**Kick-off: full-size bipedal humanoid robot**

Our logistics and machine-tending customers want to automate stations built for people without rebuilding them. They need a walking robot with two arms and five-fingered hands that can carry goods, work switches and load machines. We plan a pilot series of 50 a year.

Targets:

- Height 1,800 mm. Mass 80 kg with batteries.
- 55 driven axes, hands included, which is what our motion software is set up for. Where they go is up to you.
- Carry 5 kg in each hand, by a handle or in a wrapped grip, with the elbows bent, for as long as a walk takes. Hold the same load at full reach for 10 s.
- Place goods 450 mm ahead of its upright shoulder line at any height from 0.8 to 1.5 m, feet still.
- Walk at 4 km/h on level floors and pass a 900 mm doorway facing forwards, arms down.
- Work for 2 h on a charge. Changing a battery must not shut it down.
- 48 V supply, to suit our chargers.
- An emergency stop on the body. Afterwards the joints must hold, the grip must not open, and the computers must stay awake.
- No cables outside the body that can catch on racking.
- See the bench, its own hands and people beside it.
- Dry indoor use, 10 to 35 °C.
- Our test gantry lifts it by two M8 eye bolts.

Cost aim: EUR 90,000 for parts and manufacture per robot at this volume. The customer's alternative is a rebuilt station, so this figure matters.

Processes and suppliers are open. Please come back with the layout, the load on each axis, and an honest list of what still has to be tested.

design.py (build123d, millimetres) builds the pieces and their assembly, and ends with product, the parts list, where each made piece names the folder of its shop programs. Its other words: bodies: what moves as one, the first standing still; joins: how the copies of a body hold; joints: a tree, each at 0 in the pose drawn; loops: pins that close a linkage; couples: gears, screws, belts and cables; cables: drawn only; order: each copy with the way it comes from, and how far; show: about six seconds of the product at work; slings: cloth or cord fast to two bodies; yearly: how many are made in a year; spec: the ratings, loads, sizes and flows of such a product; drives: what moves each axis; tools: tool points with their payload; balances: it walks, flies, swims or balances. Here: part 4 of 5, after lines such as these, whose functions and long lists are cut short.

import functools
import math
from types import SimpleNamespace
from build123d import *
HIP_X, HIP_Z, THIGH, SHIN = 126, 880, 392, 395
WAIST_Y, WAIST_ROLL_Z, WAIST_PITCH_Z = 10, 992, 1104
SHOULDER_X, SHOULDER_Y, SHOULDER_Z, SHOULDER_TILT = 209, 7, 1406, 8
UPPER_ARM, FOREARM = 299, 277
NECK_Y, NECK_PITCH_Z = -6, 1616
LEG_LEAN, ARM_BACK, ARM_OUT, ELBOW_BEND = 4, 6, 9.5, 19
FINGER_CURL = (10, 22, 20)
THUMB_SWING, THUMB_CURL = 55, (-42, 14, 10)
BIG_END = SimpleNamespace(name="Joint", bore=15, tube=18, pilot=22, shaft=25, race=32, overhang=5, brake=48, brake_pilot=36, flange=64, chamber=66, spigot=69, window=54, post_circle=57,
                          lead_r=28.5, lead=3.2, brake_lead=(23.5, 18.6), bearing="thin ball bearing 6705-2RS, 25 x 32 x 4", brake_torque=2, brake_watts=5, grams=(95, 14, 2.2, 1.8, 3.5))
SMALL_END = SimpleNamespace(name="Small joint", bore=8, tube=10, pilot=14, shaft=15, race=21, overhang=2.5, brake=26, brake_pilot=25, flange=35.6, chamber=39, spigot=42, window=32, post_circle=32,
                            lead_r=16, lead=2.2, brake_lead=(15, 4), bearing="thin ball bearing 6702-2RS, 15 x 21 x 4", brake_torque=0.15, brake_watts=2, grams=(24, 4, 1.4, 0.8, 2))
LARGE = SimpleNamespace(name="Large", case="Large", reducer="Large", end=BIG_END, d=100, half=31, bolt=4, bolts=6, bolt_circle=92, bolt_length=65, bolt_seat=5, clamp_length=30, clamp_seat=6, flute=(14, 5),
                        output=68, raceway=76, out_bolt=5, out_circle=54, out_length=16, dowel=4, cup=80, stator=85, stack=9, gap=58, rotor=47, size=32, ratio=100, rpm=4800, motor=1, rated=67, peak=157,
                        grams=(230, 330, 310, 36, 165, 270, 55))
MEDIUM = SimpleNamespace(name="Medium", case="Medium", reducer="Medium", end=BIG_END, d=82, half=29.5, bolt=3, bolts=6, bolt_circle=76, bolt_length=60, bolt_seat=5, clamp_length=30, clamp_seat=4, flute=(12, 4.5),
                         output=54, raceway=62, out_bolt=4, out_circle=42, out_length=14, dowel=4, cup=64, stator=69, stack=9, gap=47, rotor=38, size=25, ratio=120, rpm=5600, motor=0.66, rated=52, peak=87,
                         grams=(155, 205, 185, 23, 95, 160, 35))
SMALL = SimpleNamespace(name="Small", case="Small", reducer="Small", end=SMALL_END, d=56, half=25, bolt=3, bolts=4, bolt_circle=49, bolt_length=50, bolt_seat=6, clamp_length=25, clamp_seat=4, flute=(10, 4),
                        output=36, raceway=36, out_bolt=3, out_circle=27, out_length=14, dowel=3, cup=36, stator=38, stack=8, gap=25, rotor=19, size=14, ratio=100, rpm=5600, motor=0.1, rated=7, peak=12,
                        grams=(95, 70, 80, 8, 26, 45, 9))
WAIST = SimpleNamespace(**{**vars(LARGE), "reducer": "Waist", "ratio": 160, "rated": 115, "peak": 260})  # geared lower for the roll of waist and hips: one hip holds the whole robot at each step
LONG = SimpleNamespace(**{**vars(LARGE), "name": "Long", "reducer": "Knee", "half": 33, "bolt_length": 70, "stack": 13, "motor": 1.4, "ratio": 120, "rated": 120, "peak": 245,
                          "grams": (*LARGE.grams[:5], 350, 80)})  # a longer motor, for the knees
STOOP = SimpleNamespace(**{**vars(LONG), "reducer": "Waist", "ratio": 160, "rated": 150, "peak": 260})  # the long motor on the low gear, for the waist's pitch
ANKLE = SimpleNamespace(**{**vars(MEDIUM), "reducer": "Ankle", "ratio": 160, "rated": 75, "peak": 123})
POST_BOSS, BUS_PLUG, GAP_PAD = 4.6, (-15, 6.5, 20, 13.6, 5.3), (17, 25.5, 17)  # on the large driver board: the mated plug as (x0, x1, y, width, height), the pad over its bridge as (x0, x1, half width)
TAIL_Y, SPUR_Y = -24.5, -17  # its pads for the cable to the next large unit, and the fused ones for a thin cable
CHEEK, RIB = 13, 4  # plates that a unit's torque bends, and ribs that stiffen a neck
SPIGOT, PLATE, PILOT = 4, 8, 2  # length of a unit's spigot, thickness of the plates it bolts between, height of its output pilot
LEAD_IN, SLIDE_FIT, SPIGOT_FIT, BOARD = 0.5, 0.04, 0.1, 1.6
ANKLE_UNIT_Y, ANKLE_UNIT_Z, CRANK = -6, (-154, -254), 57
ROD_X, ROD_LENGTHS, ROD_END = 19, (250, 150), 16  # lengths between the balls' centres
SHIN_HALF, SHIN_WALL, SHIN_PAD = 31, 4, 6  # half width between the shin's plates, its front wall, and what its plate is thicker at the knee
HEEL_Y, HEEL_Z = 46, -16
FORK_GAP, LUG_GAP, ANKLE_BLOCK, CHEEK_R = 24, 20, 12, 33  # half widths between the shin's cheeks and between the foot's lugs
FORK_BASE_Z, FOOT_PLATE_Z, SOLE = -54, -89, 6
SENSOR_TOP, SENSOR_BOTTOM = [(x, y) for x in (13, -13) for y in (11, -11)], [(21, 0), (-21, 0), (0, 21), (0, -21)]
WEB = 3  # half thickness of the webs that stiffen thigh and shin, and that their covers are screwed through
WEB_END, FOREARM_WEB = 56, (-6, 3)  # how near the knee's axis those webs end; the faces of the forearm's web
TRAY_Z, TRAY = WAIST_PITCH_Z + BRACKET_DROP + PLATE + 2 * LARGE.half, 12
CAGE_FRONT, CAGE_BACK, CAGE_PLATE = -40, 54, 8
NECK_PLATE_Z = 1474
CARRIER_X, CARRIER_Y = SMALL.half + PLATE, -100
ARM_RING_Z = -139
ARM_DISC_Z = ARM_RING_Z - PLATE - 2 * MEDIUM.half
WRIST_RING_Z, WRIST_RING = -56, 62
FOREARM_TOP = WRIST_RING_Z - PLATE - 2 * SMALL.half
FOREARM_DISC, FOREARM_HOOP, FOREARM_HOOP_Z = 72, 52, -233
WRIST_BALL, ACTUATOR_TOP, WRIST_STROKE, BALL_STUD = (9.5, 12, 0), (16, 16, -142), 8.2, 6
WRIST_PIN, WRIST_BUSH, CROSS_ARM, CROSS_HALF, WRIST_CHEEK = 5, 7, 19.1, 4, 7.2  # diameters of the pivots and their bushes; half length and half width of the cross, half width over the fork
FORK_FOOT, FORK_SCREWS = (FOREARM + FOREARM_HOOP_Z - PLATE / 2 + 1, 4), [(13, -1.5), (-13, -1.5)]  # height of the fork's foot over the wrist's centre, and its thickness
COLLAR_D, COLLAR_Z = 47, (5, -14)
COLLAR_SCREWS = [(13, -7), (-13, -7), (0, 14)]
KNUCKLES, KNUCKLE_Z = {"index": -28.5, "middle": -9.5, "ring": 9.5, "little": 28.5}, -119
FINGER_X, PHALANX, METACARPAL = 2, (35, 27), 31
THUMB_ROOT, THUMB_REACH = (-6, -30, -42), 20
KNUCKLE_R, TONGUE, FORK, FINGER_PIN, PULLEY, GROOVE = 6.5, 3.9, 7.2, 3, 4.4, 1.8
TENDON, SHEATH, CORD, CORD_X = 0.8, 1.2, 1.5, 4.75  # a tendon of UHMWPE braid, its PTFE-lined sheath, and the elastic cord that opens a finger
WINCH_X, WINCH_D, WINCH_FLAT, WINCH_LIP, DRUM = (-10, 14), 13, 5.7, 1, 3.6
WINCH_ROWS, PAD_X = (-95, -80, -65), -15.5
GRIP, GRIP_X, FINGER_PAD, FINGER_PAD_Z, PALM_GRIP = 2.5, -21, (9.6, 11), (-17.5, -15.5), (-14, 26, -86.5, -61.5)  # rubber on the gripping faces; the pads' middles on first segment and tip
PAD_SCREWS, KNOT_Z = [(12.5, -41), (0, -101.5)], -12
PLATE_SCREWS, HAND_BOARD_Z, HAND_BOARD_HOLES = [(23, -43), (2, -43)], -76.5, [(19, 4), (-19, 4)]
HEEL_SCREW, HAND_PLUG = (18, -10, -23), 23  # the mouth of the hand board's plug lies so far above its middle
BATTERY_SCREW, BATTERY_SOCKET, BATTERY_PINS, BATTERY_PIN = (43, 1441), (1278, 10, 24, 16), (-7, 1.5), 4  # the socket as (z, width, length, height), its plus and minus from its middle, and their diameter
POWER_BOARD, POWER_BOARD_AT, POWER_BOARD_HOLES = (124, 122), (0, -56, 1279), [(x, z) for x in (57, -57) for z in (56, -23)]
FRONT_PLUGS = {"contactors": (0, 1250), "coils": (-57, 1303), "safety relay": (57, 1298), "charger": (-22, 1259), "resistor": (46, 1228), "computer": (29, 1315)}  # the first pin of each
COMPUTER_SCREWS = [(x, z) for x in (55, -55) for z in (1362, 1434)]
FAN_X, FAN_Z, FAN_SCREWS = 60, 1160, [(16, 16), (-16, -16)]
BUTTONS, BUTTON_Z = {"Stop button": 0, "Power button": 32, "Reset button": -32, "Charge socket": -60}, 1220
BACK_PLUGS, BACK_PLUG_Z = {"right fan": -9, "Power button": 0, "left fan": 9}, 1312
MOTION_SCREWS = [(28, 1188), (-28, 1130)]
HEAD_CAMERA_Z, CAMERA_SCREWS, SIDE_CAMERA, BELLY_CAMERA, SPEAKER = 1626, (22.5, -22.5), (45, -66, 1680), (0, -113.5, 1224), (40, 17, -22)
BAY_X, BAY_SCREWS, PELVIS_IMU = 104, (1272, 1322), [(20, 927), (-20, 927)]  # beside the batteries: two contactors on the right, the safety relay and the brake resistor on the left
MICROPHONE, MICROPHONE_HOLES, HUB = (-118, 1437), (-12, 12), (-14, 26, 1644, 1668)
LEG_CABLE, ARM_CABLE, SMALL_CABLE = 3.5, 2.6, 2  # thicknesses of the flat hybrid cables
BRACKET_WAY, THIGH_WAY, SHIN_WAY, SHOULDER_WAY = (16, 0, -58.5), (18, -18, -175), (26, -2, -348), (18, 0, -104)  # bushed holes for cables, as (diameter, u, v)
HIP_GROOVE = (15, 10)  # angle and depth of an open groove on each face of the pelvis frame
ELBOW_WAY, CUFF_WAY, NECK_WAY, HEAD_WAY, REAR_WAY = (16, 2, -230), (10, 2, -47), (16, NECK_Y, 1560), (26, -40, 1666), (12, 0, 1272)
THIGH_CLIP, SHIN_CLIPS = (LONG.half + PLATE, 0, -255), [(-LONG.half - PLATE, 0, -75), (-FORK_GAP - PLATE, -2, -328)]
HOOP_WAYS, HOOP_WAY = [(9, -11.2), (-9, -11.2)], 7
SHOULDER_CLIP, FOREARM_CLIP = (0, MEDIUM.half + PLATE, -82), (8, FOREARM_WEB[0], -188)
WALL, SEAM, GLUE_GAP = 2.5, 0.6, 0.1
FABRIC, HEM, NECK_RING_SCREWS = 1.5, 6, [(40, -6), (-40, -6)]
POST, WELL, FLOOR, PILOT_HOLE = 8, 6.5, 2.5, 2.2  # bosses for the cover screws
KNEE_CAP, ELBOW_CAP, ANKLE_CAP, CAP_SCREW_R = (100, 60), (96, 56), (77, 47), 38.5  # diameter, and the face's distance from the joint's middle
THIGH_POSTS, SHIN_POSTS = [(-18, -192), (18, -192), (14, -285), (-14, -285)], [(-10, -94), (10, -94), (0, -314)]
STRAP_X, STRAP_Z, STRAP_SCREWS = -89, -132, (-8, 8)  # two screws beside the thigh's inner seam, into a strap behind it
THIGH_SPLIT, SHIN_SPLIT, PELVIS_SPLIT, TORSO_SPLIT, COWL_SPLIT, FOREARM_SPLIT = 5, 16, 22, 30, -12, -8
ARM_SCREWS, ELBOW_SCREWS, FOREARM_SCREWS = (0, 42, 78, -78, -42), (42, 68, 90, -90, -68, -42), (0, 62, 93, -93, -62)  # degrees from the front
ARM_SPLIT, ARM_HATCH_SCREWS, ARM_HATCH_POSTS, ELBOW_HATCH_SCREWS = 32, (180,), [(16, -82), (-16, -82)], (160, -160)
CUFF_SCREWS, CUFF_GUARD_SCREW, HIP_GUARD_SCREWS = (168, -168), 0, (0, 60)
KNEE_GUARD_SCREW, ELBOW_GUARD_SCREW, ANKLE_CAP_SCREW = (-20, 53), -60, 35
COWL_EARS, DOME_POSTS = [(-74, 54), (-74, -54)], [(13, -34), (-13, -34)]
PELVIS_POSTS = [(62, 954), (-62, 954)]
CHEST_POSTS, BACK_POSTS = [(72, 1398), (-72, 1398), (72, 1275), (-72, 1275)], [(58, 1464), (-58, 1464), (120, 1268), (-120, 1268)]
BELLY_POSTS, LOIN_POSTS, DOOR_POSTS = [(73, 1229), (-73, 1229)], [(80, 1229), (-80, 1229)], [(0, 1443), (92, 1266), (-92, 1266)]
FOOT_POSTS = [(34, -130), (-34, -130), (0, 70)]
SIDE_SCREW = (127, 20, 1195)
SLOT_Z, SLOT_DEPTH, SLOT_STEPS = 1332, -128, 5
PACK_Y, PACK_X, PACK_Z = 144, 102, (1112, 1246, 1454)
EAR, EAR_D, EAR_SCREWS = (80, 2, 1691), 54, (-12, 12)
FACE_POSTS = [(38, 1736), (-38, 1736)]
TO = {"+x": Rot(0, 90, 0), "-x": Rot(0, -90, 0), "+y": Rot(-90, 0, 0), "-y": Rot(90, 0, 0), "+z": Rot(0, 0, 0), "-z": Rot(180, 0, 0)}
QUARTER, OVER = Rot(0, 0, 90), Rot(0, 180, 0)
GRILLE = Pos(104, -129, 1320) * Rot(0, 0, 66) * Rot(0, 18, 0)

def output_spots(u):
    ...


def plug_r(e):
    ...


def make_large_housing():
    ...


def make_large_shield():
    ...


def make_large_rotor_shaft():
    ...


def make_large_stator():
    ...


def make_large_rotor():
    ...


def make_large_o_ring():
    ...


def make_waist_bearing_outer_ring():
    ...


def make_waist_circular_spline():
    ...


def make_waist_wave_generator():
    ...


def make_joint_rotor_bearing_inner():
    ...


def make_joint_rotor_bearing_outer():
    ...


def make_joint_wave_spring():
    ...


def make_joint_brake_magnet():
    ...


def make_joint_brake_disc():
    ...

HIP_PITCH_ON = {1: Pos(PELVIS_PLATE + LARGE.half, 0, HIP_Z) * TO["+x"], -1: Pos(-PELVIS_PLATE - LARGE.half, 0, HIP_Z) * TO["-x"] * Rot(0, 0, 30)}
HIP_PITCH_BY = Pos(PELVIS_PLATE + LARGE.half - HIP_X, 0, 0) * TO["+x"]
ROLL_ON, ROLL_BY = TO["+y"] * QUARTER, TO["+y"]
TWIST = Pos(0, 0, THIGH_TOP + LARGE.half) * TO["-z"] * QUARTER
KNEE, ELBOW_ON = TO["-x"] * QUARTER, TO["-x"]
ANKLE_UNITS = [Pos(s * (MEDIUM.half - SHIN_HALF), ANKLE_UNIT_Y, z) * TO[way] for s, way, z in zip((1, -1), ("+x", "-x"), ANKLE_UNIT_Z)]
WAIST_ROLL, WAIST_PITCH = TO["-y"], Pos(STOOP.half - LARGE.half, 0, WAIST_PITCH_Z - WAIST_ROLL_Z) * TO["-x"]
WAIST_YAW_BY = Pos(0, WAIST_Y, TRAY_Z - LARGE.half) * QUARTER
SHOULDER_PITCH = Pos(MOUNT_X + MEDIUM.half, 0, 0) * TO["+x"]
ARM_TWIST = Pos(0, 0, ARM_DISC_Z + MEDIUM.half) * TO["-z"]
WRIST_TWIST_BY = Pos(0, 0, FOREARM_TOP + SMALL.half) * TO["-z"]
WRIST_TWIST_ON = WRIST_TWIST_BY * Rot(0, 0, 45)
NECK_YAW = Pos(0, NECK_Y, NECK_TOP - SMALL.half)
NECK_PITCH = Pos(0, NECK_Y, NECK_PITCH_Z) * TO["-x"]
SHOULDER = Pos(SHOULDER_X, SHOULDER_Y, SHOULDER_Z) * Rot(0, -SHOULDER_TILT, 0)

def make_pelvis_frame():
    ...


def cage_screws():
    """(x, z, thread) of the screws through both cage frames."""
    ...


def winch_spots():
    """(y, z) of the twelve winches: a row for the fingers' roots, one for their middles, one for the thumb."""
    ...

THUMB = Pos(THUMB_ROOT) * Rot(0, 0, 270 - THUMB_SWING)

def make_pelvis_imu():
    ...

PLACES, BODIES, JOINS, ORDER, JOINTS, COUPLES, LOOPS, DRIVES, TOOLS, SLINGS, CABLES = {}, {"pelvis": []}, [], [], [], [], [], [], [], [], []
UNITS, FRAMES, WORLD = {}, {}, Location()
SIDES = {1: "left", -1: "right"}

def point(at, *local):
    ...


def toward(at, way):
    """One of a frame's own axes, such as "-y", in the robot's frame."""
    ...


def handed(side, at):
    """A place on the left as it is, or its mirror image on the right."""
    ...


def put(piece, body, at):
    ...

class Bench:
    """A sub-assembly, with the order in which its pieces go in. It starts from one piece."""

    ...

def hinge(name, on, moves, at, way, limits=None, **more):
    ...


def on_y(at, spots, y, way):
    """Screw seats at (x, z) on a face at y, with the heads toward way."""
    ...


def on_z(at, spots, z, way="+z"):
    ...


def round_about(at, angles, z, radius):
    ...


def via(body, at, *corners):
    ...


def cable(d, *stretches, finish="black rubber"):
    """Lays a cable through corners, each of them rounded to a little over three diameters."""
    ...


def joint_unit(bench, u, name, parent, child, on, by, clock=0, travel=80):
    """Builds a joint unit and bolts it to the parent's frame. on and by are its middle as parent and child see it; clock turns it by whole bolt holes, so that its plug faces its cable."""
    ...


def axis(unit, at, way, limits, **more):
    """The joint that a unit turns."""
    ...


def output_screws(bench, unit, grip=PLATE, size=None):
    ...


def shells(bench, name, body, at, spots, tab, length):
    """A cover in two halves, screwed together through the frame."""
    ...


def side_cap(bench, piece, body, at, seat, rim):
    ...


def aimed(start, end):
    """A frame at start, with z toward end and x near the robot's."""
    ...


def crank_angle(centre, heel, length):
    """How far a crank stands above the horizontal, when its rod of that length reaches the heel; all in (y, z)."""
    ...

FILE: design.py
def build_foot(side, F):
    foot, ankle = side + " foot", side + " ankle"
    bench = Bench(foot, "Foot plate", foot, F)
    bench.fit("Foot sensor", foot, F, "+z", 20)
    bench.screws("Screw M5x10", foot, on_z(F, SENSOR_BOTTOM, FOOT_PLATE_Z + 5, "-z"))
    fork = bench.fit("Ankle fork", foot, F, "+z", 20)
    bench.screws("Screw M5x16", foot, on_z(F, SENSOR_TOP, FORK_BASE_Z))
    bench.fit("Foot cover", foot, F, "+z", 120)
    bench.screws("Tapping screw 2.9x13", foot, on_z(F, FOOT_POSTS, FOOT_PLATE_Z + 4, "-z"))
    bench.fit("Sole", foot, F, "-z", 20, glue=bench.base)
    pivots = [F * TO[way] * Pos(0, 0, LUG_GAP - 1) for way in ("+y", "-y")]
    for at, way in zip(pivots, ("-y", "+y")):
        bench.fit("Flanged bush", foot, at, ("-z", way), (12, 30), press=fork)
    bench.fit("Ankle cross", ankle, F, "+z", 30)
    for at in pivots:
        bench.fit("Shoulder screw", ankle, at, "+z", 30)
    bench.fit("Ankle guard", ankle, F, "+z", 80)
    bench.screws("Screw M2.5x8", ankle, on_z(F, [(0, -14)], ANKLE_BLOCK + 3))
    return bench


def build_shin(side, K):
    shin, foot = side + " shin", side + " foot"
    pivot = K * Pos(0, 0, -SHIN)
    F = pivot * Rot(-LEG_LEAN, 0, 0)
    bench = Bench(shin, "Shin frame", shin, K)
    bench.line(bench.base, shin, K, SHIN_WAY, "-x", -FORK_GAP - PLATE)
    for spot in SHIN_CLIPS:
        bench.clip(bench.base, shin, K, spot, "-x")
    pivots = [pivot * turn * TO["+x"] * Pos(0, 0, FORK_GAP - 1) for turn in (WORLD, Rot(0, 0, 180))]
    for at in pivots:
        bench.fit("Flanged bush", shin, at, ("-z", "+x"), (14, 60), press=bench.base)
    bench.mount(build_foot(side, F), F, ("-y",), (160,))
    for at in pivots:
        bench.fit("Shoulder screw", side + " ankle", at, "+z", 30)
    FRAMES[foot] = F
    hinge(side + " ankle pitch", shin, side + " ankle", pivot, "+x", (LEG_LEAN - 25, LEG_LEAN + 50))
    hinge(side + " ankle roll", side + " ankle", foot, F, "+y", (-25, 25))
    for s, level, seat, length, rod_name in zip((-1, 1), ("lower", "upper"), ANKLE_UNITS[::-1], ROD_LENGTHS[::-1], ("Short rod", "Long rod")):
        crank, link = f"{side} {level} crank", f"{side} {level} rod"
        heel = (Pos(0, 0, -SHIN) * Rot(-LEG_LEAN, 0, 0) * Pos(0, HEEL_Y, HEEL_Z)).position
        hub = K * Pos(seat.position) * Rot(crank_angle(tuple(seat.position)[1:], (heel.Y, heel.Z), length), 0, 0)
        arm = hub * (WORLD if s > 0 else OVER)
        unit = joint_unit(bench, ANKLE, crank, shin, crank, K * seat, arm * TO["+x"], 90 + 90 * s)
        axis(unit, hub, "+x", (-32, 52))  # for both cranks together; the controller keeps their difference within the ankle's roll, which narrows toward both ends of its pitch
        bench.fit("Ankle crank", crank, arm, "+x", 20)
        output_screws(bench, unit)
        top, low = arm * Pos(ROD_X - abs(seat.position.X) + 3, CRANK, 0), F * Pos(s * ROD_X, HEEL_Y, HEEL_Z)
        line = aimed(point(low), point(top))
        push = Bench(link, rod_name, link, line * Pos(0, 0, length / 2))
        for end, ball, body in ((line * Pos(0, 0, length), top, crank), (line * Rot(180, 0, 0), low, foot)):
            push.step([put("Rod end", link, end), put("Rod end ball", body, ball * TO["+x"])], end, "+z", 20)
        bench.mount(push, K, "+y", 60)
        bench.screws("Screw M6x25", crank, [top * TO["-x"] * Pos(0, 0, 9)])
        bench.screws("Screw M6x25", foot, [low * TO["+x" if s > 0 else "-x"] * Pos(0, 0, 9)])
        JOINTS.append({"name": link, "type": "ball", "on": crank, "moves": link, "at": point(top), "axis": toward(line, "+z"), "range": {"tilt": [-70, 70], "lean": [-15, 15], "turn": [-15, 15]}})
        LOOPS.append({"between": [link, foot], "type": "ball", "at": point(low), "axis": toward(F, "+x")})
    for turn in (WORLD, OVER):
        side_cap(bench, "Ankle cap", shin, pivot * Rot(ANKLE_CAP_SCREW, 0, 0) * turn, FORK_GAP + PLATE, CHEEK_R)
    return bench


def build_leg(robot, s):
    side, Side = SIDES[s], SIDES[s].title()
    T = Pos(s * HIP_X, 0, HIP_Z) * Rot(LEG_LEAN, 0, 0)
    K, Y = T * Pos(0, 0, -THIGH), T * (WORLD if s > 0 else OVER)
    yoke_body, hip, thigh, shin = (f"{side} {link}" for link in ("hip yoke", "hip", "thigh", "shin"))
    FRAMES.update({yoke_body: Y, thigh: T, shin: K})
    pitch = joint_unit(robot, LARGE, side + " hip pitch", "pelvis", yoke_body, HIP_PITCH_ON[s], Y * HIP_PITCH_BY, 90 + 30 * s)
    axis(pitch, T, "-x", (LEG_LEAN - 30, LEG_LEAN + 115), after={side + " hip roll": 15, side + " hip twist": 15})  # with the knees together the thigh rises level; for a deep squat they are spread and turned out
    robot.fit("Hip yoke", yoke_body, Y, "+x", 30)
    output_screws(robot, pitch, 3, "Low head screw M5x12")
    roll = joint_unit(robot, WAIST, side + " hip roll", yoke_body, hip, Y * ROLL_ON, T * ROLL_BY, 120)
    axis(roll, T, "-y" if s > 0 else "+y", (-10, 30))

    leg = Bench(side + " leg", "Large bracket", hip, T)
    leg.line(leg.base, hip, T, BRACKET_WAY, "+y", LARGE.half + PLATE)
    twist = joint_unit(leg, LARGE, side + " hip twist", hip, thigh, T * TWIST, T * TWIST, 180)
    axis(twist, T, "+z" if s > 0 else "-z", (-45, 45))
    frame = leg.fit("Thigh frame", thigh, T, "-z", 20)
    leg.line(frame, thigh, T, THIGH_WAY, "+x", LONG.half + PLATE)
    leg.clip(frame, thigh, T, THIGH_CLIP, "+x")
    output_screws(leg, twist)
    knee = joint_unit(leg, LONG, side + " knee", thigh, shin, K * KNEE, K * KNEE, -60)
    axis(knee, K, "+x", (0, 140))
    leg.fit("Knee guard", thigh, K, "-x", 80)
    leg.screws("Tapping screw 2.9x19", thigh, [K * Pos(LONG.half + PLATE + RIB, *KNEE_GUARD_SCREW) * TO["+x"]])
    leg.mount(build_shin(side, K), K, "-x", 90)
    output_screws(leg, knee)
    for body, at in ((thigh, K), (shin, K * OVER)):
        leg.fit("Knee cap", body, at, "+x", 30)
        leg.screws("Screw M2.5x16", body, [at * Pos(LONG.half + PLATE + 10, 0, -CAP_SCREW_R) * TO["+x"]])
    shells(leg, Side + " shin", shin, K, SHIN_POSTS, WEB, 16)
    robot.mount(leg, T, "+y", 200)
    output_screws(robot, roll)
    robot.fit(Side + " hip guard", yoke_body, T, "+x" if s > 0 else "-x", 130)
    robot.screws("Screw M2.5x8", yoke_body, [T * handed(s, Rot(0, a, 0) * Pos(LARGE.d / 2 + 1.5, -LARGE.half - PLATE / 2, 0) * TO["+x"]) for a in HIP_GUARD_SCREWS])
    return T


def cover_thigh(robot, s, T):
    Side, thigh, inward = SIDES[s].title(), SIDES[s] + " thigh", "-x" if s > 0 else "+x"
    seats = [T * Pos(s * (STRAP_X - 2), THIGH_SPLIT + y, STRAP_Z) * TO[inward] for y in STRAP_SCREWS]
    front = Bench(thigh + " cover", Side + " thigh front", thigh, T)
    front.fit("Thigh strap", thigh, T * (WORLD if s > 0 else Pos(0, 0, 2 * STRAP_Z) * OVER), "+y", 30)
    front.screws("Tapping screw 2.2x6.5", thigh, seats[:1])
    robot.mount(front, T, "-y", 200)
    back = robot.fit(Side + " thigh back", thigh, T, "+y", 200)
    robot.screws("Tapping screw 2.9x16", thigh, on_y(T, THIGH_POSTS, WEB + FLOOR, "+y"))
    robot.screws("Tapping screw 2.2x6.5", thigh, seats[1:])
    pad = put(Side + " thigh pad", thigh, T)
    robot.step([pad], T, ("+x" if s > 0 else "-x", "+z", "-y"), (3, 12, 200))
    JOINS.extend([pad, half, "glue"] for half in (front.base, back))  # with tape that peels off


def build_finger(side, finger, H, s, root, parent, segments, curls):
    """Pins the segments of a finger together, from its root outward. Returns the bench, and each joint's body, place and piece."""
    bench, links, at, fork = None, [], root, None
    for (piece, length, cover), curl, level in zip(segments, curls, ("root", "middle", "tip")):
        at, body = at * Rot(0, curl, 0), f"{side} {finger} {level}"
        place = H * handed(s, at) * (WORLD if s > 0 else Rot(0, 0, 180))
        if bench is None:
            bench = Bench(f"{side} {finger} finger", piece, body, place)
            segment = bench.base
        else:
            segment = bench.fit(piece, body, place, "-z", 20)
            bench.fit("Hinge pin 3x14", parent, place * TO["+y"] * Pos(0, 0, -7), "+z", 20, press=fork)
        if cover:
            bench.fit(cover, body, place, "-z", length + 10, glue=segment)
        if piece in ("First phalanx", "Fingertip"):
            bench.fit("Finger pad", body, place * Pos(0, 0, FINGER_PAD_Z[piece == "Fingertip"]), "-x", 8, glue=segment)
        hinge(body, parent, body, place, "+y", (-curl, 90 - curl) if curl >= 0 else (-8, -curl))
        links.append(SimpleNamespace(body=body, at=place, piece=segment, length=length))
        parent, fork, at = body, segment, at * Pos(0, 0, -length)
    return bench, links


def build_hand(s, H):
    side, Side = SIDES[s], SIDES[s].title()
    hand, turn = side + " hand", WORLD if s > 0 else Rot(0, 0, 180)
    back, palm_way = ("+x", "-x")[::s]
    bench = Bench(hand, Side + " palm", hand, H)
    drums = []
    for k, (y, z) in enumerate(winch_spots()):
        at, body = H * Pos(0, y, z) * turn, f"{side} drum {k + 1}"
        pair = [put("Finger winch", hand, at), put("Winch drum", body, at)]
        bench.step(pair, at, "+x", 45)
        hinge(body, hand, body, at, "+x")
        drums.append(SimpleNamespace(body=body, at=at, pair=pair))
    board = H * turn * Pos(WINCH_X[1], 0, HAND_BOARD_Z) * TO["+x"] * QUARTER
    bench.fit("Hand board", hand, board, "+z", 20)
    bench.screws("Tapping screw 2.2x6.5", hand, on_z(board, HAND_BOARD_HOLES, BOARD))
    bench.fit(Side + " hand plate", hand, H, back, 20)
    bench.screws("Tapping screw 2.2x9.5", hand, [H * Pos(s * 11, y, z) * TO[palm_way] for y, z in PLATE_SCREWS])
    bench.screws("Tapping screw 2.2x6.5", hand, [H * Pos(s * HEEL_SCREW[0], *HEEL_SCREW[1:]) * TO[back]])
    pad = bench.fit(Side + " palm pad", hand, H, palm_way, 12)
    bench.fit("Palm grip", hand, H * (WORLD if s > 0 else Pos(0, sum(PALM_GRIP[:2]), 0) * turn), "-x", 8, glue=pad)
    bench.screws("Tapping screw 2.2x9.5", hand, [H * Pos(s * (PAD_X - 2), y, z) * TO[palm_way] for y, z in PAD_SCREWS])

    def along(links, x, y=0.0):
        """A tendon's way past the pulleys of the links, to its knot in the last."""
        stops = [[(x, y, 1), (x, y, -7), (x, y, 8 - link.length)] for link in links[:-1]] + [[(x, y, 1), (x, y, -7), (x, y, KNOT_Z)]]
        return [corner for link, ways in zip(links, stops) for corner in via(link.body, link.at, *ways)]

    def pull(k, link, lane, way, bare):
        """A tendon slides in a sheath as far as its own joint, so that it loads no other; its last corners are bare. Each sheath's ferrules are bonded into palm and finger."""
        drum, r = drums[k], (DRUM + TENDON) / 2
        cable(TENDON, via(drum.body, drum.at, (WINCH_X[0] - 2, *lane)), way, finish="white plastic")
        cable(SHEATH, way[:-bare])
        COUPLES.append({"follows": drum.body, "drive": link.body, "ratio": PULLEY / r, "cable": True})
        DRIVES.append({"joint": link.body, "by": drum.pair, "rated": 0.5, "peak": 0.9, "speed": 150, "brake": True})  # the winch's torque x 2, less a tenth for the sheath

    first, second, tip = ("First phalanx", PHALANX[0], "First finger sleeve"), ("Second phalanx", PHALANX[1], "Second finger sleeve"), ("Fingertip", 27, None)
    r, floor = (DRUM + TENDON) / 2, s * (WINCH_X[0] - 2)
    for k, (finger, y) in enumerate(KNUCKLES.items()):
        digit, links = build_finger(side, finger, H, s, Pos(FINGER_X, y, KNUCKLE_Z), hand, [first, second, tip], FINGER_CURL)
        bench.mount(digit, H, "-z", 20)
        for row, lane in enumerate((-1, 1)):
            past_drum = [(floor, y + lane * 3.4, WINCH_ROWS[0] + 4)] * row
            mouth = via(hand, H, *past_drum, (floor, y + lane * (1.6 + row), -99), (floor, y + lane, -104), (s * (FINGER_X - PULLEY), y + lane, -112))
            pull(4 * row + k, links[row], (s * lane * r, 0), mouth + along(links[:row + 1], -PULLEY - 0.2 * row, s * lane), 3)
        crossing = via(links[1].body, links[1].at, (PULLEY, 0.5, 1), (PULLEY, 0.5, -9), (-PULLEY, 0.5, 9 - PHALANX[1]))
        cable(TENDON, via(links[0].body, links[0].at, (PULLEY, 0.5, 11 - PHALANX[0])), crossing, along(links[2:], -PULLEY, 0.5), finish="white plastic")
        cable(CORD, via(hand, H, (s * 17, y, -105), (s * (FINGER_X + CORD_X), y, -105)), along(links, CORD_X, -0.8))  # knotted 60 % stretched, it pulls with 4 N and opens the finger
        COUPLES.append({"follows": links[2].body, "drive": links[1].body, "ratio": 1, "cable": True})
    for way in ("+y", "-y"):
        bench.fit("Hinge pin 3x32", hand, H * Pos(s * FINGER_X, 0, KNUCKLE_Z) * TO[way] * Pos(0, 0, 3), "+z", 45, press=bench.base)
    swing = SimpleNamespace(body=side + " thumb swing", at=H * handed(s, THUMB) * turn)
    digit, links = build_finger(side, "thumb", H, s, THUMB * Pos(THUMB_REACH, 0, 0), swing.body, [("Thumb metacarpal", METACARPAL, None), first, tip], THUMB_CURL)
    swing.piece = digit.fit("Thumb base", swing.body, swing.at, "-x", 30)
    digit.fit("Hinge pin 3x28", links[0].body, links[0].at * TO["+y"] * Pos(0, 0, -14), "+z", 32, press=digit.base)
    bench.mount(digit, swing.at, "+x", 30)
    bench.fit("Hinge pin 3x20", hand, swing.at * Pos(0, 0, -10), "+z", 50, press=bench.base)
    hinge(swing.body, hand, swing.body, swing.at, "-z" if s > 0 else "+z", (-THUMB_SWING + 20, 90 - THUMB_SWING))  # a closing thumb stops on the palm or the fingers before its joints' ends
    eye = PULLEY + 0.2
    for k, link in enumerate([*links, swing]):
        y, drum = SHEATH * (k - 1) * (link is not swing), (10, 9, 8, 11)[k]
        start = list(KNUCKLES.values())[drum - 8]
        mouth = via(hand, H, (floor, start - 4 * (drum > 8) + 2 * (drum == 8), -60 + 0.6 * (drum - 8)), *[(floor, -14, -57 + drum - 8)] * (drum > 8)) + via(swing.body, swing.at, (eye, -s * 9, -1))
        if link is swing:
            pull(drum, link, (0, r), mouth + via(swing.body, swing.at, (eye, 0, -1)), 1)
        else:
            through_base = via(swing.body, swing.at, (eye, y, -1), (THUMB_REACH - 7, y, -3))
            pull(drum, link, (0, r), mouth + through_base + along(links[:k + 1], -PULLEY - 0.2 * bool(k), y)[1:], 3 if k else 2)
    cable(CORD, via(swing.body, swing.at, (6, 0, 3), (THUMB_REACH - 2, 0, CORD_X + 0.3)), along(links, CORD_X))  # elastic cords that open the thumb and swing it back
    cable(CORD, via(swing.body, swing.at, (eye, s, -1), (eye, s * 6, -1)), via(hand, H, *((s * x, THUMB_ROOT[1] - 6, THUMB_ROOT[2]) for x in (0, 14))))
    collar = bench.fit("Wrist collar", hand, H, "+z", 20)
    bench.screws("Tapping screw 2.9x13", hand, on_z(H, COLLAR_SCREWS, COLLAR_Z[1] + 3))
    wrist, pivots = side + " wrist", [H * TO[way] * Pos(0, 0, CROSS_ARM + 0.2) for way in ("+x", "-x")]
    for at in pivots:
        bench.fit("Plain bush 5x7x4", hand, at, "+z", 8, press=collar)
    cross = Bench(wrist, "Wrist cross", wrist, H)
    cross.fit("Plain bush 5x7x8", wrist, H * TO["+y"] * Pos(0, 0, -CROSS_HALF), "+z", 12, press=cross.base)
    bench.mount(cross, H, "+z", 20)
    for at in pivots:
        bench.fit("Pull dowel 5x12", wrist, at * Pos(0, 0, -8), "+z", 15, press=cross.base)
    TOOLS.append({"on": bench.base, "at": point(H, -s * 25, 0, -90), "payload_kg": 5})
    return bench


def build_wrist(bench, s, E):
    side = SIDES[s]
    forearm, hand, H = side + " forearm", side + " hand", E * Pos(0, 0, -FOREARM)
    fork = bench.fit("Wrist fork", forearm, H, "-z", 10)
    bench.screws("Screw M5x12", forearm, on_z(H, FORK_SCREWS, FORK_FOOT[0] - FORK_FOOT[1], "-z"))
    bench.mount(build_hand(s, H), H, "-z", 20)
    bench.fit("Pull dowel 5x14", forearm, H * TO["-y"] * Pos(0, 0, -7), "+z", 50, press=fork)
    hinge(side + " wrist pitch", forearm, side + " wrist", H, "+y" if s > 0 else "-y", (-60, 60))
    hinge(side + " wrist yaw", side + " wrist", hand, H, "+x", (-35, 35))  # pitch and yaw share the rams' stroke, so each has its whole range only alone
    for k, which in ((1, "outer"), (-1, "inner")):
        case, ram = f"{side} {which} actuator", f"{side} {which} ram"
        top, low = E * Pos(k * s * ACTUATOR_TOP[0], *ACTUATOR_TOP[1:]), H * Pos(k * s * WRIST_BALL[0], *WRIST_BALL[1:])
        line = aimed(point(low), point(top))
        parts = [put("Wrist actuator", case, Pos(top.position - low.position) * line), put("Wrist actuator rod", ram, line), put("Wrist ball", forearm, top * Rot(0, 0, 180)), put("Wrist ball", hand, low)]
        bench.step(parts, E, ("+z", "+y"), (11, 50))
        bench.screws("Screw M3x20", forearm, on_y(top, [(0, 0)], FOREARM_WEB[0] - ACTUATOR_TOP[1], "-y"))
        bench.screws("Low head screw M3x8", hand, on_y(low, [(0, 0)], BALL_STUD + FLOOR, "+y"))
        JOINTS.append({"name": case, "type": "ball", "on": forearm, "moves": case, "at": point(top), "axis": toward(line, "+z"), "range": [-6, 6]})
        JOINTS.append({"name": ram, "type": "slide", "on": case, "moves": ram, "at": point(low), "axis": toward(line, "+z"), "range": [-WRIST_STROKE, WRIST_STROKE]})
        LOOPS.append({"between": [ram, hand], "type": "ball", "at": point(low), "axis": toward(H, "+y")})
        DRIVES.append({"joint": ram, "by": parts[:2], "rated": 650, "peak": 900, "speed": 15, "brake": True})

def build_arm(robot, s):
    side, Side = SIDES[s], SIDES[s].title()
    flip = WORLD if s > 0 else OVER
    S = handed(s, SHOULDER * Rot(ARM_BACK, 0, 0))
    A = S * Rot(0, s * (SHOULDER_TILT - ARM_OUT), 0)
    hinge_at = A * Pos(0, 0, -UPPER_ARM)
    E = hinge_at * Rot(-ELBOW_BEND, 0, 0)
    shoulder, upper, link, cuff, forearm = (f"{side} {part}" for part in ("shoulder", "upper arm", "elbow link", "cuff", "forearm"))
    FRAMES.update({shoulder: S * flip, upper: A, forearm: E, side + " hand": E * Pos(0, 0, -FOREARM)})
    pitch = joint_unit(robot, MEDIUM, side + " shoulder pitch", "torso", shoulder, handed(s, SHOULDER) * flip * SHOULDER_PITCH, S * flip * SHOULDER_PITCH, 60 * s - 60)
    axis(pitch, S, "-x", (ARM_BACK - 60, ARM_BACK + 170))
    robot.fit("Shoulder yoke", shoulder, S * flip, "+x", 30)
    output_screws(robot, pitch, 4, "Screw M4x10")
    roll = joint_unit(robot, MEDIUM, side + " shoulder roll", shoulder, upper, S * flip * ROLL_ON, A * ROLL_BY, 120)
    axis(roll, A, "-y" if s > 0 else "+y", (-4, 121))

    arm = Bench(side + " arm", "Shoulder bracket", upper, A)
    arm.line(arm.base, upper, A, SHOULDER_WAY, "+y", MEDIUM.half + PLATE)
    arm.clip(arm.base, upper, A, SHOULDER_CLIP, "+y")
    twist = joint_unit(arm, MEDIUM, side + " arm twist", upper, link, A * ARM_TWIST, A * ARM_TWIST, -60)
    axis(twist, A, "+z" if s > 0 else "-z", (-100, 100))
    arm.fit(Side + " arm sleeve", upper, A, "-z", 200)
    arm.screws("Screw M2.5x8", upper, round_about(A, ARM_SCREWS, ARM_RING_Z - PLATE / 2, MEDIUM.d / 2))
    elbow_link = Bench(link, "Elbow link", link, A)
    elbow_link.line(elbow_link.base, link, A, ELBOW_WAY, "+x", MEDIUM.half + PLATE)
    elbow_link.fit(Side + " elbow sleeve", link, A, "+z", 80)
    elbow_link.screws("Screw M2.5x8", link, round_about(A, ELBOW_SCREWS, ARM_DISC_Z - PLATE / 2, MEDIUM.d / 2))
    arm.mount(elbow_link, A, "-z", 60)
    output_screws(arm, twist)
    arm.fit("Elbow guard", link, hinge_at, "-z", 140)
    arm.screws("Screw M2.5x8", link, on_y(hinge_at * Rot(ELBOW_GUARD_SCREW, 0, 0), [(MEDIUM.half + PLATE / 2, 0)], MEDIUM.d / 2 + 3 + FLOOR, "+y"))
    elbow = joint_unit(arm, MEDIUM, side + " elbow", link, cuff, hinge_at * ELBOW_ON, E * KNEE)
    axis(elbow, hinge_at, "-x", (-ELBOW_BEND, 120 - ELBOW_BEND))

    lower = Bench(cuff, "Forearm bracket", cuff, E)
    lower.line(lower.base, cuff, E, CUFF_WAY, "-x", -MEDIUM.half - PLATE)
    wrist = joint_unit(lower, SMALL, side + " wrist twist", cuff, forearm, E * WRIST_TWIST_ON, E * WRIST_TWIST_BY)
    axis(wrist, E, "+z" if s > 0 else "-z", (-150, 150))
    lower.fit("Cuff guard", cuff, E, "-y", 50)
    lower.screws("Screw M2.5x8", cuff, round_about(E, [CUFF_GUARD_SCREW], WRIST_RING_Z - PLATE / 2, WRIST_RING / 2))
    lower.fit(Side + " cuff", cuff, E, "-z", 80)
    lower.screws("Screw M2.5x8", cuff, round_about(E, CUFF_SCREWS, WRIST_RING_Z - PLATE / 2, WRIST_RING / 2))
    frame = lower.fit("Forearm frame", forearm, E, "-z", 20)
    for seat in on_z(wrist.out, output_spots(SMALL), PLATE):  # laid in from the side, beside the web
        ahead = (E.inverse() * seat).position.Y < 0
        lower.step([put(f"Screw M3x{SMALL.out_length}", forearm, seat)], E, ("-z", "-y" if ahead else "+y"), (SMALL.out_length + 1, 50))
    lower.clip(frame, forearm, E, FOREARM_CLIP, "-y")
    for at in on_z(E, HOOP_WAYS, FOREARM_HOOP_Z + PLATE / 2):
        lower.fit(f"Bushing {HOOP_WAY}", forearm, at, "+z", PLATE + 3, snap=frame)
    build_wrist(lower, s, E)
    for half, way in (("front", "-y"), ("back", "+y")):
        lower.fit(f"{Side} forearm {half}", forearm, E, way, 70)
    lower.screws("Screw M2.5x8", forearm, round_about(E, FOREARM_SCREWS, FOREARM_TOP - PLATE / 2, FOREARM_DISC / 2) + round_about(E, FOREARM_SCREWS, FOREARM_HOOP_Z, FOREARM_HOOP / 2))
    arm.mount(lower, E, "-x", 100)
    output_screws(arm, elbow)
    for body, at in ((link, hinge_at), (cuff, E * OVER)):
        side_cap(arm, "Elbow cap", body, at, MEDIUM.half + PLATE, MEDIUM.d / 2 + 3)
    arm.fit(Side + " elbow hatch", link, A, "+y", 30)
    arm.screws("Screw M2.5x8", link, round_about(A, ELBOW_HATCH_SCREWS, ARM_DISC_Z - PLATE / 2, MEDIUM.d / 2))
    arm.fit(Side + " arm hatch", upper, A, "+y", 30)
    arm.screws("Screw M2.5x8", upper, round_about(A, ARM_HATCH_SCREWS, ARM_RING_Z - PLATE / 2, MEDIUM.d / 2) + on_y(A, ARM_HATCH_POSTS, MEDIUM.half + PLATE + FLOOR, "+y"))
    robot.mount(arm, A, "+y", 200)
    output_screws(robot, roll)
    shells(robot, Side + " cowl", shoulder, S, [(s * x, z) for x, z in COWL_EARS], -MEDIUM.half, 19)
    robot.fit("Shoulder dome", upper, A, "+y", 60)
    robot.screws("Screw M3x8", upper, on_y(A, DOME_POSTS, MEDIUM.half + PLATE + FLOOR, "+y"))


def build_head(robot, nod):
    head = Bench("head", "Head carrier", "head", WORLD)
    head.line(head.base, "head", WORLD, HEAD_WAY, "-x", -CARRIER_X)
    head.fit("Display", "head", WORLD, "-y", 20, glue=head.base)
    head.fit("USB hub", "head", WORLD, "+y", 10, glue=head.base)
    head.fit("Depth camera", "head", Pos(0, CARRIER_Y - 14, HEAD_CAMERA_Z), "-y", 20)
    head.screws("Screw M3x10", "head", on_y(WORLD, [(a, HEAD_CAMERA_Z) for a in CAMERA_SCREWS], CARRIER_Y + 6, "+y"))
    for s in SIDES:
        head.fit("Side camera", "head", handed(s, Pos(SIDE_CAMERA) * Pos(14, 0, 0) * QUARTER), "-y", 20, glue=head.base)
    robot.mount(head, WORLD, ("-x", "+z"), (6, 70))
    output_screws(robot, nod)
    face = Bench("face", "Face shell", "head", WORLD)
    for piece, way in (("Visor", "-y"), ("Face panel", "-y"), ("Left temple window", "+x"), ("Right temple window", "-x")):
        face.fit(piece, "head", WORLD, way, 70, glue=face.base)
    robot.mount(face, WORLD, "-y", 120)
    robot.screws("Tapping screw 2.9x13", "head", on_y(WORLD, FACE_POSTS, CARRIER_Y + 6, "+y"))
    x, y, z = EAR
    for s, way in zip(SIDES, ("+x", "-x")):
        shell = robot.fit(SIDES[s].title() + " head shell", "head", WORLD, way, 100)
        robot.screws("Screw M3x10", "head", [Pos(s * (CARRIER_X + FLOOR), y + dy, z) * TO[way] for dy in EAR_SCREWS])
        robot.fit("Ear ring", "head", Pos(s * (x - 2), y, z) * (WORLD if s > 0 else OVER), "+x", 15, snap=shell)


def build_torso(robot):
    roll_at, pitch_at = Pos(0, WAIST_Y, WAIST_ROLL_Z), Pos(0, WAIST_Y, WAIST_PITCH_Z)
    spine, front, back = pitch_at * QUARTER * OVER, CAGE_FRONT - CAGE_PLATE, CAGE_BACK + CAGE_PLATE
    FRAMES["spine"] = spine
    roll = joint_unit(robot, WAIST, "waist roll", "pelvis", "waist", roll_at * WAIST_ROLL, roll_at * WAIST_ROLL)
    axis(roll, roll_at, "+y", (-20, 20))
    robot.fit("Waist cross", "waist", roll_at, "-y", 100)
    output_screws(robot, roll)
    pitch = joint_unit(robot, STOOP, "waist pitch", "waist", "spine", roll_at * WAIST_PITCH, spine * ROLL_BY * Pos(0, 0, LARGE.half - STOOP.half), 180)
    axis(pitch, pitch_at, "+x", (-15, 35))
    robot.line(robot.fit("Large bracket", "spine", spine, "+y", 100), "spine", spine, BRACKET_WAY, "+y", LARGE.half + PLATE)
    output_screws(robot, pitch)
    yaw = joint_unit(robot, LARGE, "waist yaw", "spine", "torso", spine * TWIST, WAIST_YAW_BY, 180)
    axis(yaw, pitch_at, "+z", (-45, 45))
    robot.fit("Waist tray", "torso", WORLD, "+z", 20)
    output_screws(robot, yaw, TRAY - 5)

    def cage(y, way, chosen):
        for d in (5, 4):
            robot.screws(f"Screw M{d}x16", "torso", on_y(WORLD, [(x, z) for x, z, thread in chosen if thread == d], y, way))

    robot.fit("Front frame", "torso", WORLD, "-y", 20)
    for s in SIDES:
        robot.fit("Shoulder mount", "torso", handed(s, SHOULDER) * (WORLD if s > 0 else OVER), "+y", 20)
        robot.fit("Lifting block", "torso", Pos(0, SHOULDER_Y, 0) * Rot(0, 0, 90 - 90 * s), "+y" if s > 0 else "-y", 20)
    robot.fit("Neck plate", "torso", WORLD, "+y", 20)
    cage(front, "-y", cage_screws())
    rear = Bench("rear frame", "Rear frame", "torso", WORLD)
    rear.line(rear.base, "torso", WORLD, REAR_WAY, "+y", back)
    for bench, y, turn, pieces in ((robot, CAGE_FRONT, WORLD, ("Safety relay", "Contactor")), (rear, CAGE_BACK, Rot(0, 0, 180), ("Brake resistor", "Contactor"))):
        for s, piece in zip(SIDES, pieces):
            at = Pos(s * BAY_X, y, 0) * turn
            bench.fit(piece, "torso", at, "+y", 100)
            bench.screws("Screw M3x8", "torso", on_y(at, [(0, z) for z in BAY_SCREWS], 2, "+y"))
    robot.mount(rear, WORLD, "+y", 60)
    cage(back, "+y", cage_screws())
    board = Pos(POWER_BOARD_AT) * TO["-y"]
    robot.step([put("Spacer", "torso", at) for at in on_z(board, POWER_BOARD_HOLES, 0)], board, "+z", 20)
    power = Bench("power board", "Power board", "torso", board)
    for s in SIDES:
        power.fit("Battery socket", "torso", Pos(s * BATTERY_SCREW[0], 0, 0), "+y", 10, solder=power.base)
    robot.mount(power, board, "+z", 30)
    robot.screws("Screw M3x16", "torso", on_z(board, POWER_BOARD_HOLES, BOARD))
    robot.fit("AI computer", "torso", WORLD, "-y", 20)
    robot.screws("Screw M4x8", "torso", on_y(WORLD, COMPUTER_SCREWS, front - 2, "-y"))

    turn = joint_unit(robot, SMALL, "neck yaw", "torso", "neck", NECK_YAW, NECK_YAW)
    axis(turn, NECK_YAW, "+z", (-70, 70))
    robot.fit("Neck ring", "torso", WORLD, "+z", 70)
    robot.screws("Screw M3x8", "torso", on_z(WORLD, NECK_RING_SCREWS, NECK_PLATE_Z + PLATE + WALL))
    robot.line(robot.fit("Neck link", "neck", WORLD, "+z", 20), "neck", WORLD, NECK_WAY, "+x", SMALL.half + PLATE)
    output_screws(robot, turn)
    nod = joint_unit(robot, SMALL, "neck pitch", "neck", "head", NECK_PITCH, NECK_PITCH)
    axis(nod, Pos(NECK_PITCH.position), "+x", (-30, 30))
    return nod


def fabric_sleeve(robot, name, low, high, way, travel):
    """Two halves of stretch fabric, whose hems are stuck down with tape that peels off."""
    halves = [put(f"{name} {half}", low, WORLD) for half in ("front", "back")]
    for half, side in zip(halves, ("-y", "+y")):
        robot.step([half], WORLD, way or side, travel)
        SLINGS.append([half, low, high])
    JOINS.append([*halves, "sew"])  # two zips, which open on the joints inside
    return halves


def cover_torso(robot):
    front, back, (x, y, z) = CAGE_FRONT - CAGE_PLATE, CAGE_BACK + CAGE_PLATE, SIDE_SCREW
    chest = Bench("chest", "Chest", "torso", WORLD)
    bezel = chest.fit("Slot bezel", "torso", WORLD, "-y", 50, glue=chest.base)
    chest.fit("Chest camera", "torso", Pos(0, SLOT_DEPTH + 2, SLOT_Z), "+y", 200, glue=bezel)
    insert = chest.fit("Neck insert", "torso", WORLD, "-y", 50, glue=chest.base)
    chest.fit("Microphone", "torso", WORLD, "+y", 200, glue=insert)
    for s in SIDES:
        speaker = put("Speaker", "torso", handed(s, GRILLE * Pos(SPEAKER)))
        chest.step([speaker], WORLD, "+y", 160)
        JOINS.append([speaker, chest.base, "glue"])
    robot.mount(chest, WORLD, "-y", 200)
    robot.screws("Tapping screw 2.9x16", "torso", on_y(WORLD, CHEST_POSTS, CAGE_FRONT, "+y"))
    belly = Bench("belly", "Belly", "torso", WORLD)
    belly.fit("Depth camera", "torso", Pos(BELLY_CAMERA), "+y", 30, glue=belly.base)
    robot.mount(belly, WORLD, "-y", 200)
    robot.screws("Screw M3x8", "torso", on_y(WORLD, BELLY_POSTS, front - FLOOR, "-y"))
    for s, way in zip(SIDES, ("+x", "-x")):
        robot.step([put("Tapping screw 2.9x9.5", "torso", Pos(s * (x + FLOOR), y, z) * TO[way])], WORLD, (way, "-y"), (26, 250))
    loin = Bench("loin", "Loin cover", "torso", WORLD)
    for s in SIDES:
        fan = Pos(s * FAN_X, PACK_Y - WALL, FAN_Z)
        loin.fit("Fan", "torso", fan, ("-y", "-x" if s > 0 else "+x", "+z"), (4, 30, 130))
        loin.screws("Tapping screw 2.9x9.5", "torso", on_y(fan, FAN_SCREWS, WALL, "+y"))
    loin.fit("Motion computer", "torso", WORLD, ("-y", "+z"), (4, 150))
    loin.screws("Screw M3x8", "torso", on_y(WORLD, MOTION_SCREWS, PACK_Y, "+y"))
    for button, across_back in BUTTONS.items():
        loin.fit(button, "torso", Pos(across_back, PACK_Y, BUTTON_Z), "+y", 30)
        loin.fit("Panel nut", "torso", Pos(across_back, PACK_Y - WALL, BUTTON_Z) * TO["-y"], "+z", 120)
    robot.mount(loin, WORLD, "+y", 120)
    robot.screws("Screw M3x8", "torso", on_y(WORLD, LOIN_POSTS, back + FLOOR, "+y"))
    rear = robot.fit("Back", "torso", WORLD, "+y", 120)
    robot.screws("Screw M3x8", "torso", on_y(WORLD, BACK_POSTS, back + FLOOR, "+y"))
    for s in SIDES:
        robot.fit("Battery", "torso", Pos(s * BATTERY_SCREW[0], 0, 0), "+y", 200)
        robot.screws("Screw M4x10", "torso", on_y(WORLD, [(s * BATTERY_SCREW[0], BATTERY_SCREW[1])], back + 4, "+y"))
    robot.fit("Battery door", "torso", WORLD, "+y", 100)
    robot.screws("Screw M3x8", "torso", on_y(WORLD, DOOR_POSTS, back + FLOOR, "+y"))
    for half in fabric_sleeve(robot, "Neck sleeve", "torso", "head", "+z", 180):
        JOINS.extend([half, other, "glue"] for other in ("Neck ring-1", "Left head shell-1", "Right head shell-1"))
    robot.fit("Collar front", "torso", WORLD, "+z", 230, glue=chest.base)
    robot.fit("Collar back", "torso", WORLD, "+y", 100, glue=rear)


def build_robot():
    robot = Bench("robot", "Pelvis frame", "pelvis", WORLD)
    robot.fit("Pelvis IMU", "pelvis", WORLD, "+y", 20)
    robot.screws("Screw M3x8", "pelvis", on_y(WORLD, PELVIS_IMU, WAIST_Y + LARGE.half + PLATE + 2, "+y"))
    nod = build_torso(robot)
    hips = {s: build_leg(robot, s) for s in SIDES}
    for half, hems in zip(fabric_sleeve(robot, "Waist sleeve", "pelvis", "torso", None, 200), (("Pelvis front-1", "Belly-1"), ("Pelvis back-1", "Loin cover-1"))):
        JOINS.extend([half, other, "glue"] for other in hems)
    shells(robot, "Pelvis", "pelvis", WORLD, PELVIS_POSTS, WAIST_Y + LARGE.half + PLATE, 19)
    for s, side in SIDES.items():
        cover_thigh(robot, s, hips[s])
    for s in SIDES:
        build_arm(robot, s)
    cover_torso(robot)
    build_head(robot, nod)
    ORDER.extend(robot.steps)


# ---------------------------------------------------------------- Harness

def inlet(unit, d, way=1, through=PLATE):
    """The last corners of a cable behind a unit's plate, and its plug. A large board's plug lies flat; a small board has an upright one on either side."""
    foot, (_, x, y, _, _) = -unit.u.half, BUS_PLUG
    behind = foot - through - d / 2 - 1.7
    if unit.u.end is BIG_END:
        return via(unit.parent, unit.on, (y, x + 6.7, behind), (x + 6.7, y, foot - 1.25), (x, y, foot - 1.25))
    return via(unit.parent, unit.on, (0, way * plug_r(SMALL_END), behind), (0, way * plug_r(SMALL_END), foot + 3 - BOARD))


def outlet(unit, way=-1, pads=TAIL_Y):
    """From a large board's pads, or a small one's second plug, into the cable tube."""
    foot, y = -unit.u.half, plug_r(SMALL_END)
    low = foot - SPIGOT - 2.2
    if unit.u.end is BIG_END:
        return via(unit.parent, unit.on, (0, pads, foot + 3 - BOARD), (0, -13 if pads == TAIL_Y else -11, low), (0, 3, low))
    return via(unit.parent, unit.on, (0, way * y, foot + 3 - BOARD), (0, way * y * 0.72, low), (0, -way * y * 0.08, low))


def round_yoke(pitch, roll, d):
    at, body, behind = FRAMES[pitch.child], pitch.child, -roll.u.half - PLATE - d / 2 - 1.7
    x = -roll.u.d / 2 - 3.3
    cable(d, outlet(pitch), via(body, at, (x, 1.5, 0), (x, behind, 0)), inlet(roll, d))


def round_bracket(at, body):
    """From the large bracket's pilot bore to the mouth of its cable way."""
    return via(body, at, (0, LARGE.half + PLATE + 4.5, 0), (0, LARGE.half + PLATE + 4.5, -59))


def wire_leg(s):
    side, d = SIDES[s], LEG_CABLE
    pitch, roll, twist, knee, upper, lower = (UNITS[f"{side} {name}"] for name in ("hip pitch", "hip roll", "hip twist", "knee", "upper crank", "lower crank"))
    T, K, F, out, near = FRAMES[side + " thigh"], FRAMES[side + " shin"], FRAMES[side + " foot"], LONG.half + PLATE + 3.5, SHIN_HALF + PLATE + 3.5
    groove = Pos(s * 0.6, 0, HIP_Z) * Rot(s * HIP_GROOVE[0], 0, 0)
    cable(d, through_waist(2.5 * s), via("pelvis", WORLD, (s * 32, 56, 968), (s * 32, 76, 925)), via("pelvis", groove, (0, 76, 0), (0, 31, 0)), inlet(pitch, d, through=3))
    round_yoke(pitch, roll, d)
    cable(d, outlet(roll), round_bracket(T, roll.child), via(roll.child, T, (0, 24, -59)), inlet(twist, d))
    cable(d, outlet(twist), via(twist.child, T, (0, 0, -162), (16, -18, -175), (out, -18, -175), (out, 0, -225), (out, 0, -348)), inlet(knee, d))
    cable(d, outlet(knee), via(knee.child, K, (-out, 0, 0), (-out, 0, -108)), inlet(upper, d, through=PLATE + LONG.half - SHIN_HALF))
    cable(d, outlet(upper), via(upper.child, K, (near, ANKLE_UNIT_Y, ANKLE_UNIT_Z[0])), via(knee.child, K, (near, ANKLE_UNIT_Y, -205)), inlet(lower, d))
    cable(SMALL_CABLE, outlet(lower, pads=SPUR_Y), via(lower.child, K, (-near, ANKLE_UNIT_Y + 2, ANKLE_UNIT_Z[1])), via(knee.child, K, (-near, -2, -295), (-35, -2, -316), (-35, -2, -346), (-17, 4, -348), (-17, 32, -372)),
          via(side + " foot", F, (-14, 36, -40), (-14, 36, -72), (-11, 25.8, -72)))


def through_waist(shift):
    """From the power board down through the waist's three cable tubes, to behind the pelvis."""
    at, out, front = Pos(shift, shift, shift), LARGE.half + PLATE + 7, WAIST_Y - LARGE.half - CHEEK - 7
    return (via("torso", Pos(shift, 0, 3 * shift), (0, POWER_BOARD_AT[1], 1286), (0, WAIST_Y + shift, 1286)) + via("spine", at, (0, WAIST_Y, 1161), (-out, WAIST_Y, 1161), (-out, WAIST_Y, WAIST_PITCH_Z))
            + via("waist", at, (out + 6, WAIST_Y, WAIST_PITCH_Z), (out + 18, front, 1040), (0, front, WAIST_ROLL_Z)) + via("pelvis", at, (0, WAIST_Y + out, WAIST_ROLL_Z)))


def wire_arm(s):
    side, d, board = SIDES[s], ARM_CABLE, POWER_BOARD_AT[1]
    pitch, roll, twist, elbow, wrist = (UNITS[f"{side} {name}"] for name in ("shoulder pitch", "shoulder roll", "arm twist", "elbow", "wrist twist"))
    A, E, H, out = FRAMES[side + " upper arm"], FRAMES[side + " forearm"], FRAMES[side + " hand"], MEDIUM.half + PLATE + 3
    cable(d, via("torso", WORLD, (s * 58, board - 3, 1326), (s * 82, board - 3, 1326), (s * 82, -26, 1345)), inlet(pitch, d))
    round_yoke(pitch, roll, d)
    cable(d, outlet(roll), via(roll.child, A, (0, out + 1, 0), (0, out + 1, -104), (0, 16, -106)), inlet(twist, d))
    cable(d, outlet(twist), via(twist.child, A, (0, 2, -229), (out - 0.6, 2, -229), (out - 0.8, 4, -262)), inlet(elbow, d))
    cable(d, outlet(elbow, pads=SPUR_Y), via(elbow.child, E, (-out, 0, 0), (-out + 0.6, 2, -47), (-22, 2, -48)), inlet(wrist, d, -1))
    forearm, hand, (x, y) = wrist.child, side + " hand", HOOP_WAYS[1]
    into_hand = via(forearm, E, (*HOOP_WAYS[0], -222), (*HOOP_WAYS[0], -246)) + via(hand, H, (0, -11, 2), (0, -9, -30), (s * 16.4, -9, -46), (s * 16.4, -4, HAND_BOARD_Z + HAND_PLUG))
    cable(SMALL_CABLE, outlet(wrist, 1), via(forearm, E, (0, 0, -127), (0, -13, -131), (8, -9, -165)), into_hand)
    for k in (1, -1):
        cable(1.2, via(forearm, E, (k * 8.1, 8.7, -172), (k * 2, -9, -175), (x + k, y, -222), (x + k, y, -246)), via(hand, H, (2.2 * k, -11, 2), (2 * k, -9 + 2 * k, -30), (s * 16.4, -9 + 2 * k, -46), (s * 16.4, -4 + 2 * k, HAND_BOARD_Z + HAND_PLUG)))


def wire_torso():
    yaw, pitch, roll, turn, nod = (UNITS[name] for name in ("waist yaw", "waist pitch", "waist roll", "neck yaw", "neck pitch"))
    way, d, board = through_waist(0), ARM_CABLE, POWER_BOARD_AT[1]

    def inside(size, *corners, **more):
        cable(size, via("torso", WORLD, *corners), **more)

    def twin(apart, *corners, size=1):
        """A red and a black lead side by side."""
        for s, finish in ((0.6, "red rubber"), (-0.6, "black rubber")):
            inside(size, *(Vector(corner) + s * size * Vector(apart) for corner in corners), finish=finish)

    def plug(name, height, dx=0.0, dz=0.0):
        """A lead's end in a plug on the board's front, and its first corner."""
        x, z = FRONT_PLUGS[name]
        return (x + dx, board - BOARD, z + dz), (x + dx, board - height, z + dz)

    def under_tray(s, lane):
        """From in front of the cage, past the waist's yaw unit, into the hump on the back."""
        return (s * (56 + lane), -66, 1208), (s * (56 + lane), 84, 1208)

    cable(d, way[:2], outlet(yaw)[::-1])
    cable(d, inlet(yaw, d)[::-1], via("spine", WORLD, (-24, 6, 1162)), way[3:5], outlet(pitch)[::-1])
    cable(d, inlet(pitch, d)[::-1], via("waist", WORLD, (48, 0, 1060)), way[6:8], outlet(roll)[::-1])
    cable(SMALL_CABLE, via("pelvis", roll.on, (0, SPUR_Y, 3 - BOARD - WAIST.half), (0, SPUR_Y, -WAIST.half - PLATE - 7)), via("pelvis", WORLD, (8, 56, 955), (8, 56, 935)))
    for s in SIDES:
        twin((0, 0, 1), (s * 49, -70, 1372), (s * 70, -70, 1372), *(handed(s, GRILLE * Pos(SPEAKER) * Pos(0, y, 0)).position for y in (26, 14)))
    bay, (front, rear) = BAY_X - 12, (CAGE_FRONT + 20, CAGE_BACK - 18)
    for pin, (y, x, z) in enumerate(((front, -79, 1296), (rear, -83, 1304))):  # through the two contactors
        inside(4, *plug("contactors", 32, dz=7.2 * pin), (-58, board - 32, 1286 + 8 * pin), (x, board - 16, z), (x + 0.5 * pin, y - 10, z), (-bay, y, z), finish="red rubber")
    inside(4, (-BAY_X, CAGE_FRONT + 34, 1297), (-BAY_X, CAGE_BACK - 34, 1297), finish="red rubber")
    for pin, y in enumerate((front, rear)):  # their coils and mirror contacts
        inside(2, *plug("coils", 14, dz=6 + 4 * pin), (-81, board - 14, 1311 + 3 * pin), (-81, y, 1311 + 3 * pin), (-bay, y, 1311 + 3 * pin))
    inside(3, *plug("safety relay", 18, dz=7), (81, board - 18, 1308), (81, front, 1308), (bay, front, 1308))
    twin((0, 0, 1), *plug("resistor", 26, 2.5), (54, board - 26, 1290), (81, board - 12, 1297), (81, rear, 1297), (bay, rear, 1297), size=2)
    twin((1, 0, 0), *plug("charger", 26, 2.5), (-44, board - 26, 1208), *under_tray(-1, 6), (BUTTONS["Charge socket"], 104, BUTTON_Z), (BUTTONS["Charge socket"], PACK_Y - 24, BUTTON_Z), size=2)
    for lane, (button, size) in enumerate((("Stop button", 3), ("Reset button", 2))):
        x = BUTTONS[button]
        inside(size, (BAY_X + 4 * lane, CAGE_FRONT + 40, 1285), (BAY_X + 4 * lane + 1, 14, 1285), (BAY_X + 4 * lane + 1, 14, 1208 - 4 * lane), (60, 84, 1208 - 4 * lane), (x, 100, BUTTON_Z - 3 - 3 * lane), (x, PACK_Y - 24, BUTTON_Z - 3))
    inside(3, *plug("computer", 22, 1.5), (30.5, board - 22, 1355))
    inside(4, (-30, -92, 1355), (-30, -92, 1240), (-50, -92, 1206), *under_tray(-1, 0), (-20, 96, 1186), (-20, PACK_Y - WALL - 24, 1186), finish="blue plastic")  # Ethernet
    inside(2.5, (0, -88, 1355), (0, -88, SLOT_Z), (0, SLOT_DEPTH + 24, SLOT_Z))
    inside(2.5, (12, -91, 1355), (12, -91, BELLY_CAMERA[2]), (12, BELLY_CAMERA[1] + 14, BELLY_CAMERA[2]))
    inside(1.5, (3.5, -96, MICROPHONE[1]), (3.5, MICROPHONE[0] + 4, MICROPHONE[1]))
    inside(3, (0, board, 1304), (0, 30, 1304), (0, 30, REAR_WAY[2] - 2), (0, 76, REAR_WAY[2] - 2), (0, 104, 1200), (0, 104, 1180), (0, PACK_Y - WALL - 24, 1180))
    for (load, x), (lane, rise) in zip(BACK_PLUGS.items(), ((-2.8, 1), (0, 3), (2.8, 1))):
        z, fan = REAR_WAY[2] + rise, FAN_X * (1 if x > 0 else -1)
        end = [(BUTTONS[load], 100, BUTTON_Z + 3), (BUTTONS[load], PACK_Y - 24, BUTTON_Z + 3)] if load in BUTTONS else [(fan / 5, 100, 1205), (fan, 120, 1196), (fan, 136, FAN_Z + 20)]
        twin((1, 0, 0), (x, board, BACK_PLUG_Z), (x, -46, BACK_PLUG_Z), (lane, -38, BACK_PLUG_Z + rise), (lane, 38 + rise, BACK_PLUG_Z + rise), (lane, 38 + rise, z), (lane, 76, z), (lane, 84, 1240), *end)
    out = SMALL.half + PLATE + 3
    cable(SMALL_CABLE, via("torso", WORLD, (0, board, 1330), (0, -20, 1330)), inlet(turn, SMALL_CABLE, -1))
    cable(SMALL_CABLE, outlet(turn, 1), via("neck", WORLD, (0, NECK_Y - 1, 1558), (out, NECK_Y - 1, 1560)), inlet(nod, SMALL_CABLE, -1))
    up_neck = (via("torso", WORLD, (-2, -50, 1441), (-2, -50, 1452), (-1.6, NECK_Y + 1, 1452)) + via("neck", WORLD, (-1.6, NECK_Y + 1, 1562), (out + 1, NECK_Y + 2, 1562), (out + 1, NECK_Y, NECK_PITCH_Z + 1))
               + via("head", WORLD, (-out - 1, NECK_Y, NECK_PITCH_Z + 1), (-out - 1, -40, 1666), (0, -48, 1666)))
    hub = CARRIER_Y + 14
    cable(SMALL_CABLE, up_neck, via("head", WORLD, (0, -70, 1656), (0, hub, 1656)))
    for corners in ([(8, hub, 1664), (8, -79, 1664), (4, -79, 1685), (4, CARRIER_Y, 1685)], [(8, hub, 1648), (8, -79, 1648), (4, -79, HEAD_CAMERA_Z), (4, CARRIER_Y, HEAD_CAMERA_Z)],
                    [(20, hub, 1660), (20, -80, 1660), (52, -82, 1680), (52, -74, 1680)], [(-8, hub, 1660), (-8, -78, 1660), (-12, -42, 1660), (-52, -42, 1668), (-52, -58, 1678)]):
        cable(1.5, via("head", WORLD, *corners))


build_robot()
wire_torso()
for hand_side in SIDES:
    wire_leg(hand_side)
    wire_arm(hand_side)


def copies(name, piece):
    return [at * piece for at in PLACES[name]]


if __name__ == "__main__":
    assembly = Compound(children=[
        *copies("Pelvis frame", make_pelvis_frame()),  # Pelvis frame
        *copies("Pelvis IMU", make_pelvis_imu()),  # Pelvis IMU
        *copies("Large housing", make_large_housing()),  # Large housing
        *copies("Joint brake magnet", make_joint_brake_magnet()),  # Joint brake magnet
        *copies("Joint brake disc", make_joint_brake_disc()),  # Joint brake disc
        *copies("Large stator", make_large_stator()),  # Large stator
        *copies("Large rotor shaft", make_large_rotor_shaft()),  # Large rotor shaft
        *copies("Large rotor", make_large_rotor()),  # Large rotor
        *copies("Large shield", make_large_shield()),  # Large shield
        *copies("Joint rotor bearing outer", make_joint_rotor_bearing_outer()),  # Joint rotor bearing outer
        *copies("Joint rotor bearing inner", make_joint_rotor_bearing_inner()),  # Joint rotor bearing inner
        *copies("Waist wave generator", make_waist_wave_generator()),  # Waist wave generator
        *copies("Joint wave spring", make_joint_wave_spring()),  # Joint wave spring
        *copies("Large O-ring", make_large_o_ring()),  # Large O-ring
        *copies("Waist bearing outer ring", make_waist_bearing_outer_ring()),  # Waist bearing outer ring
        *copies("Waist circular spline", make_waist_circular_spline()),  # Waist circular spline
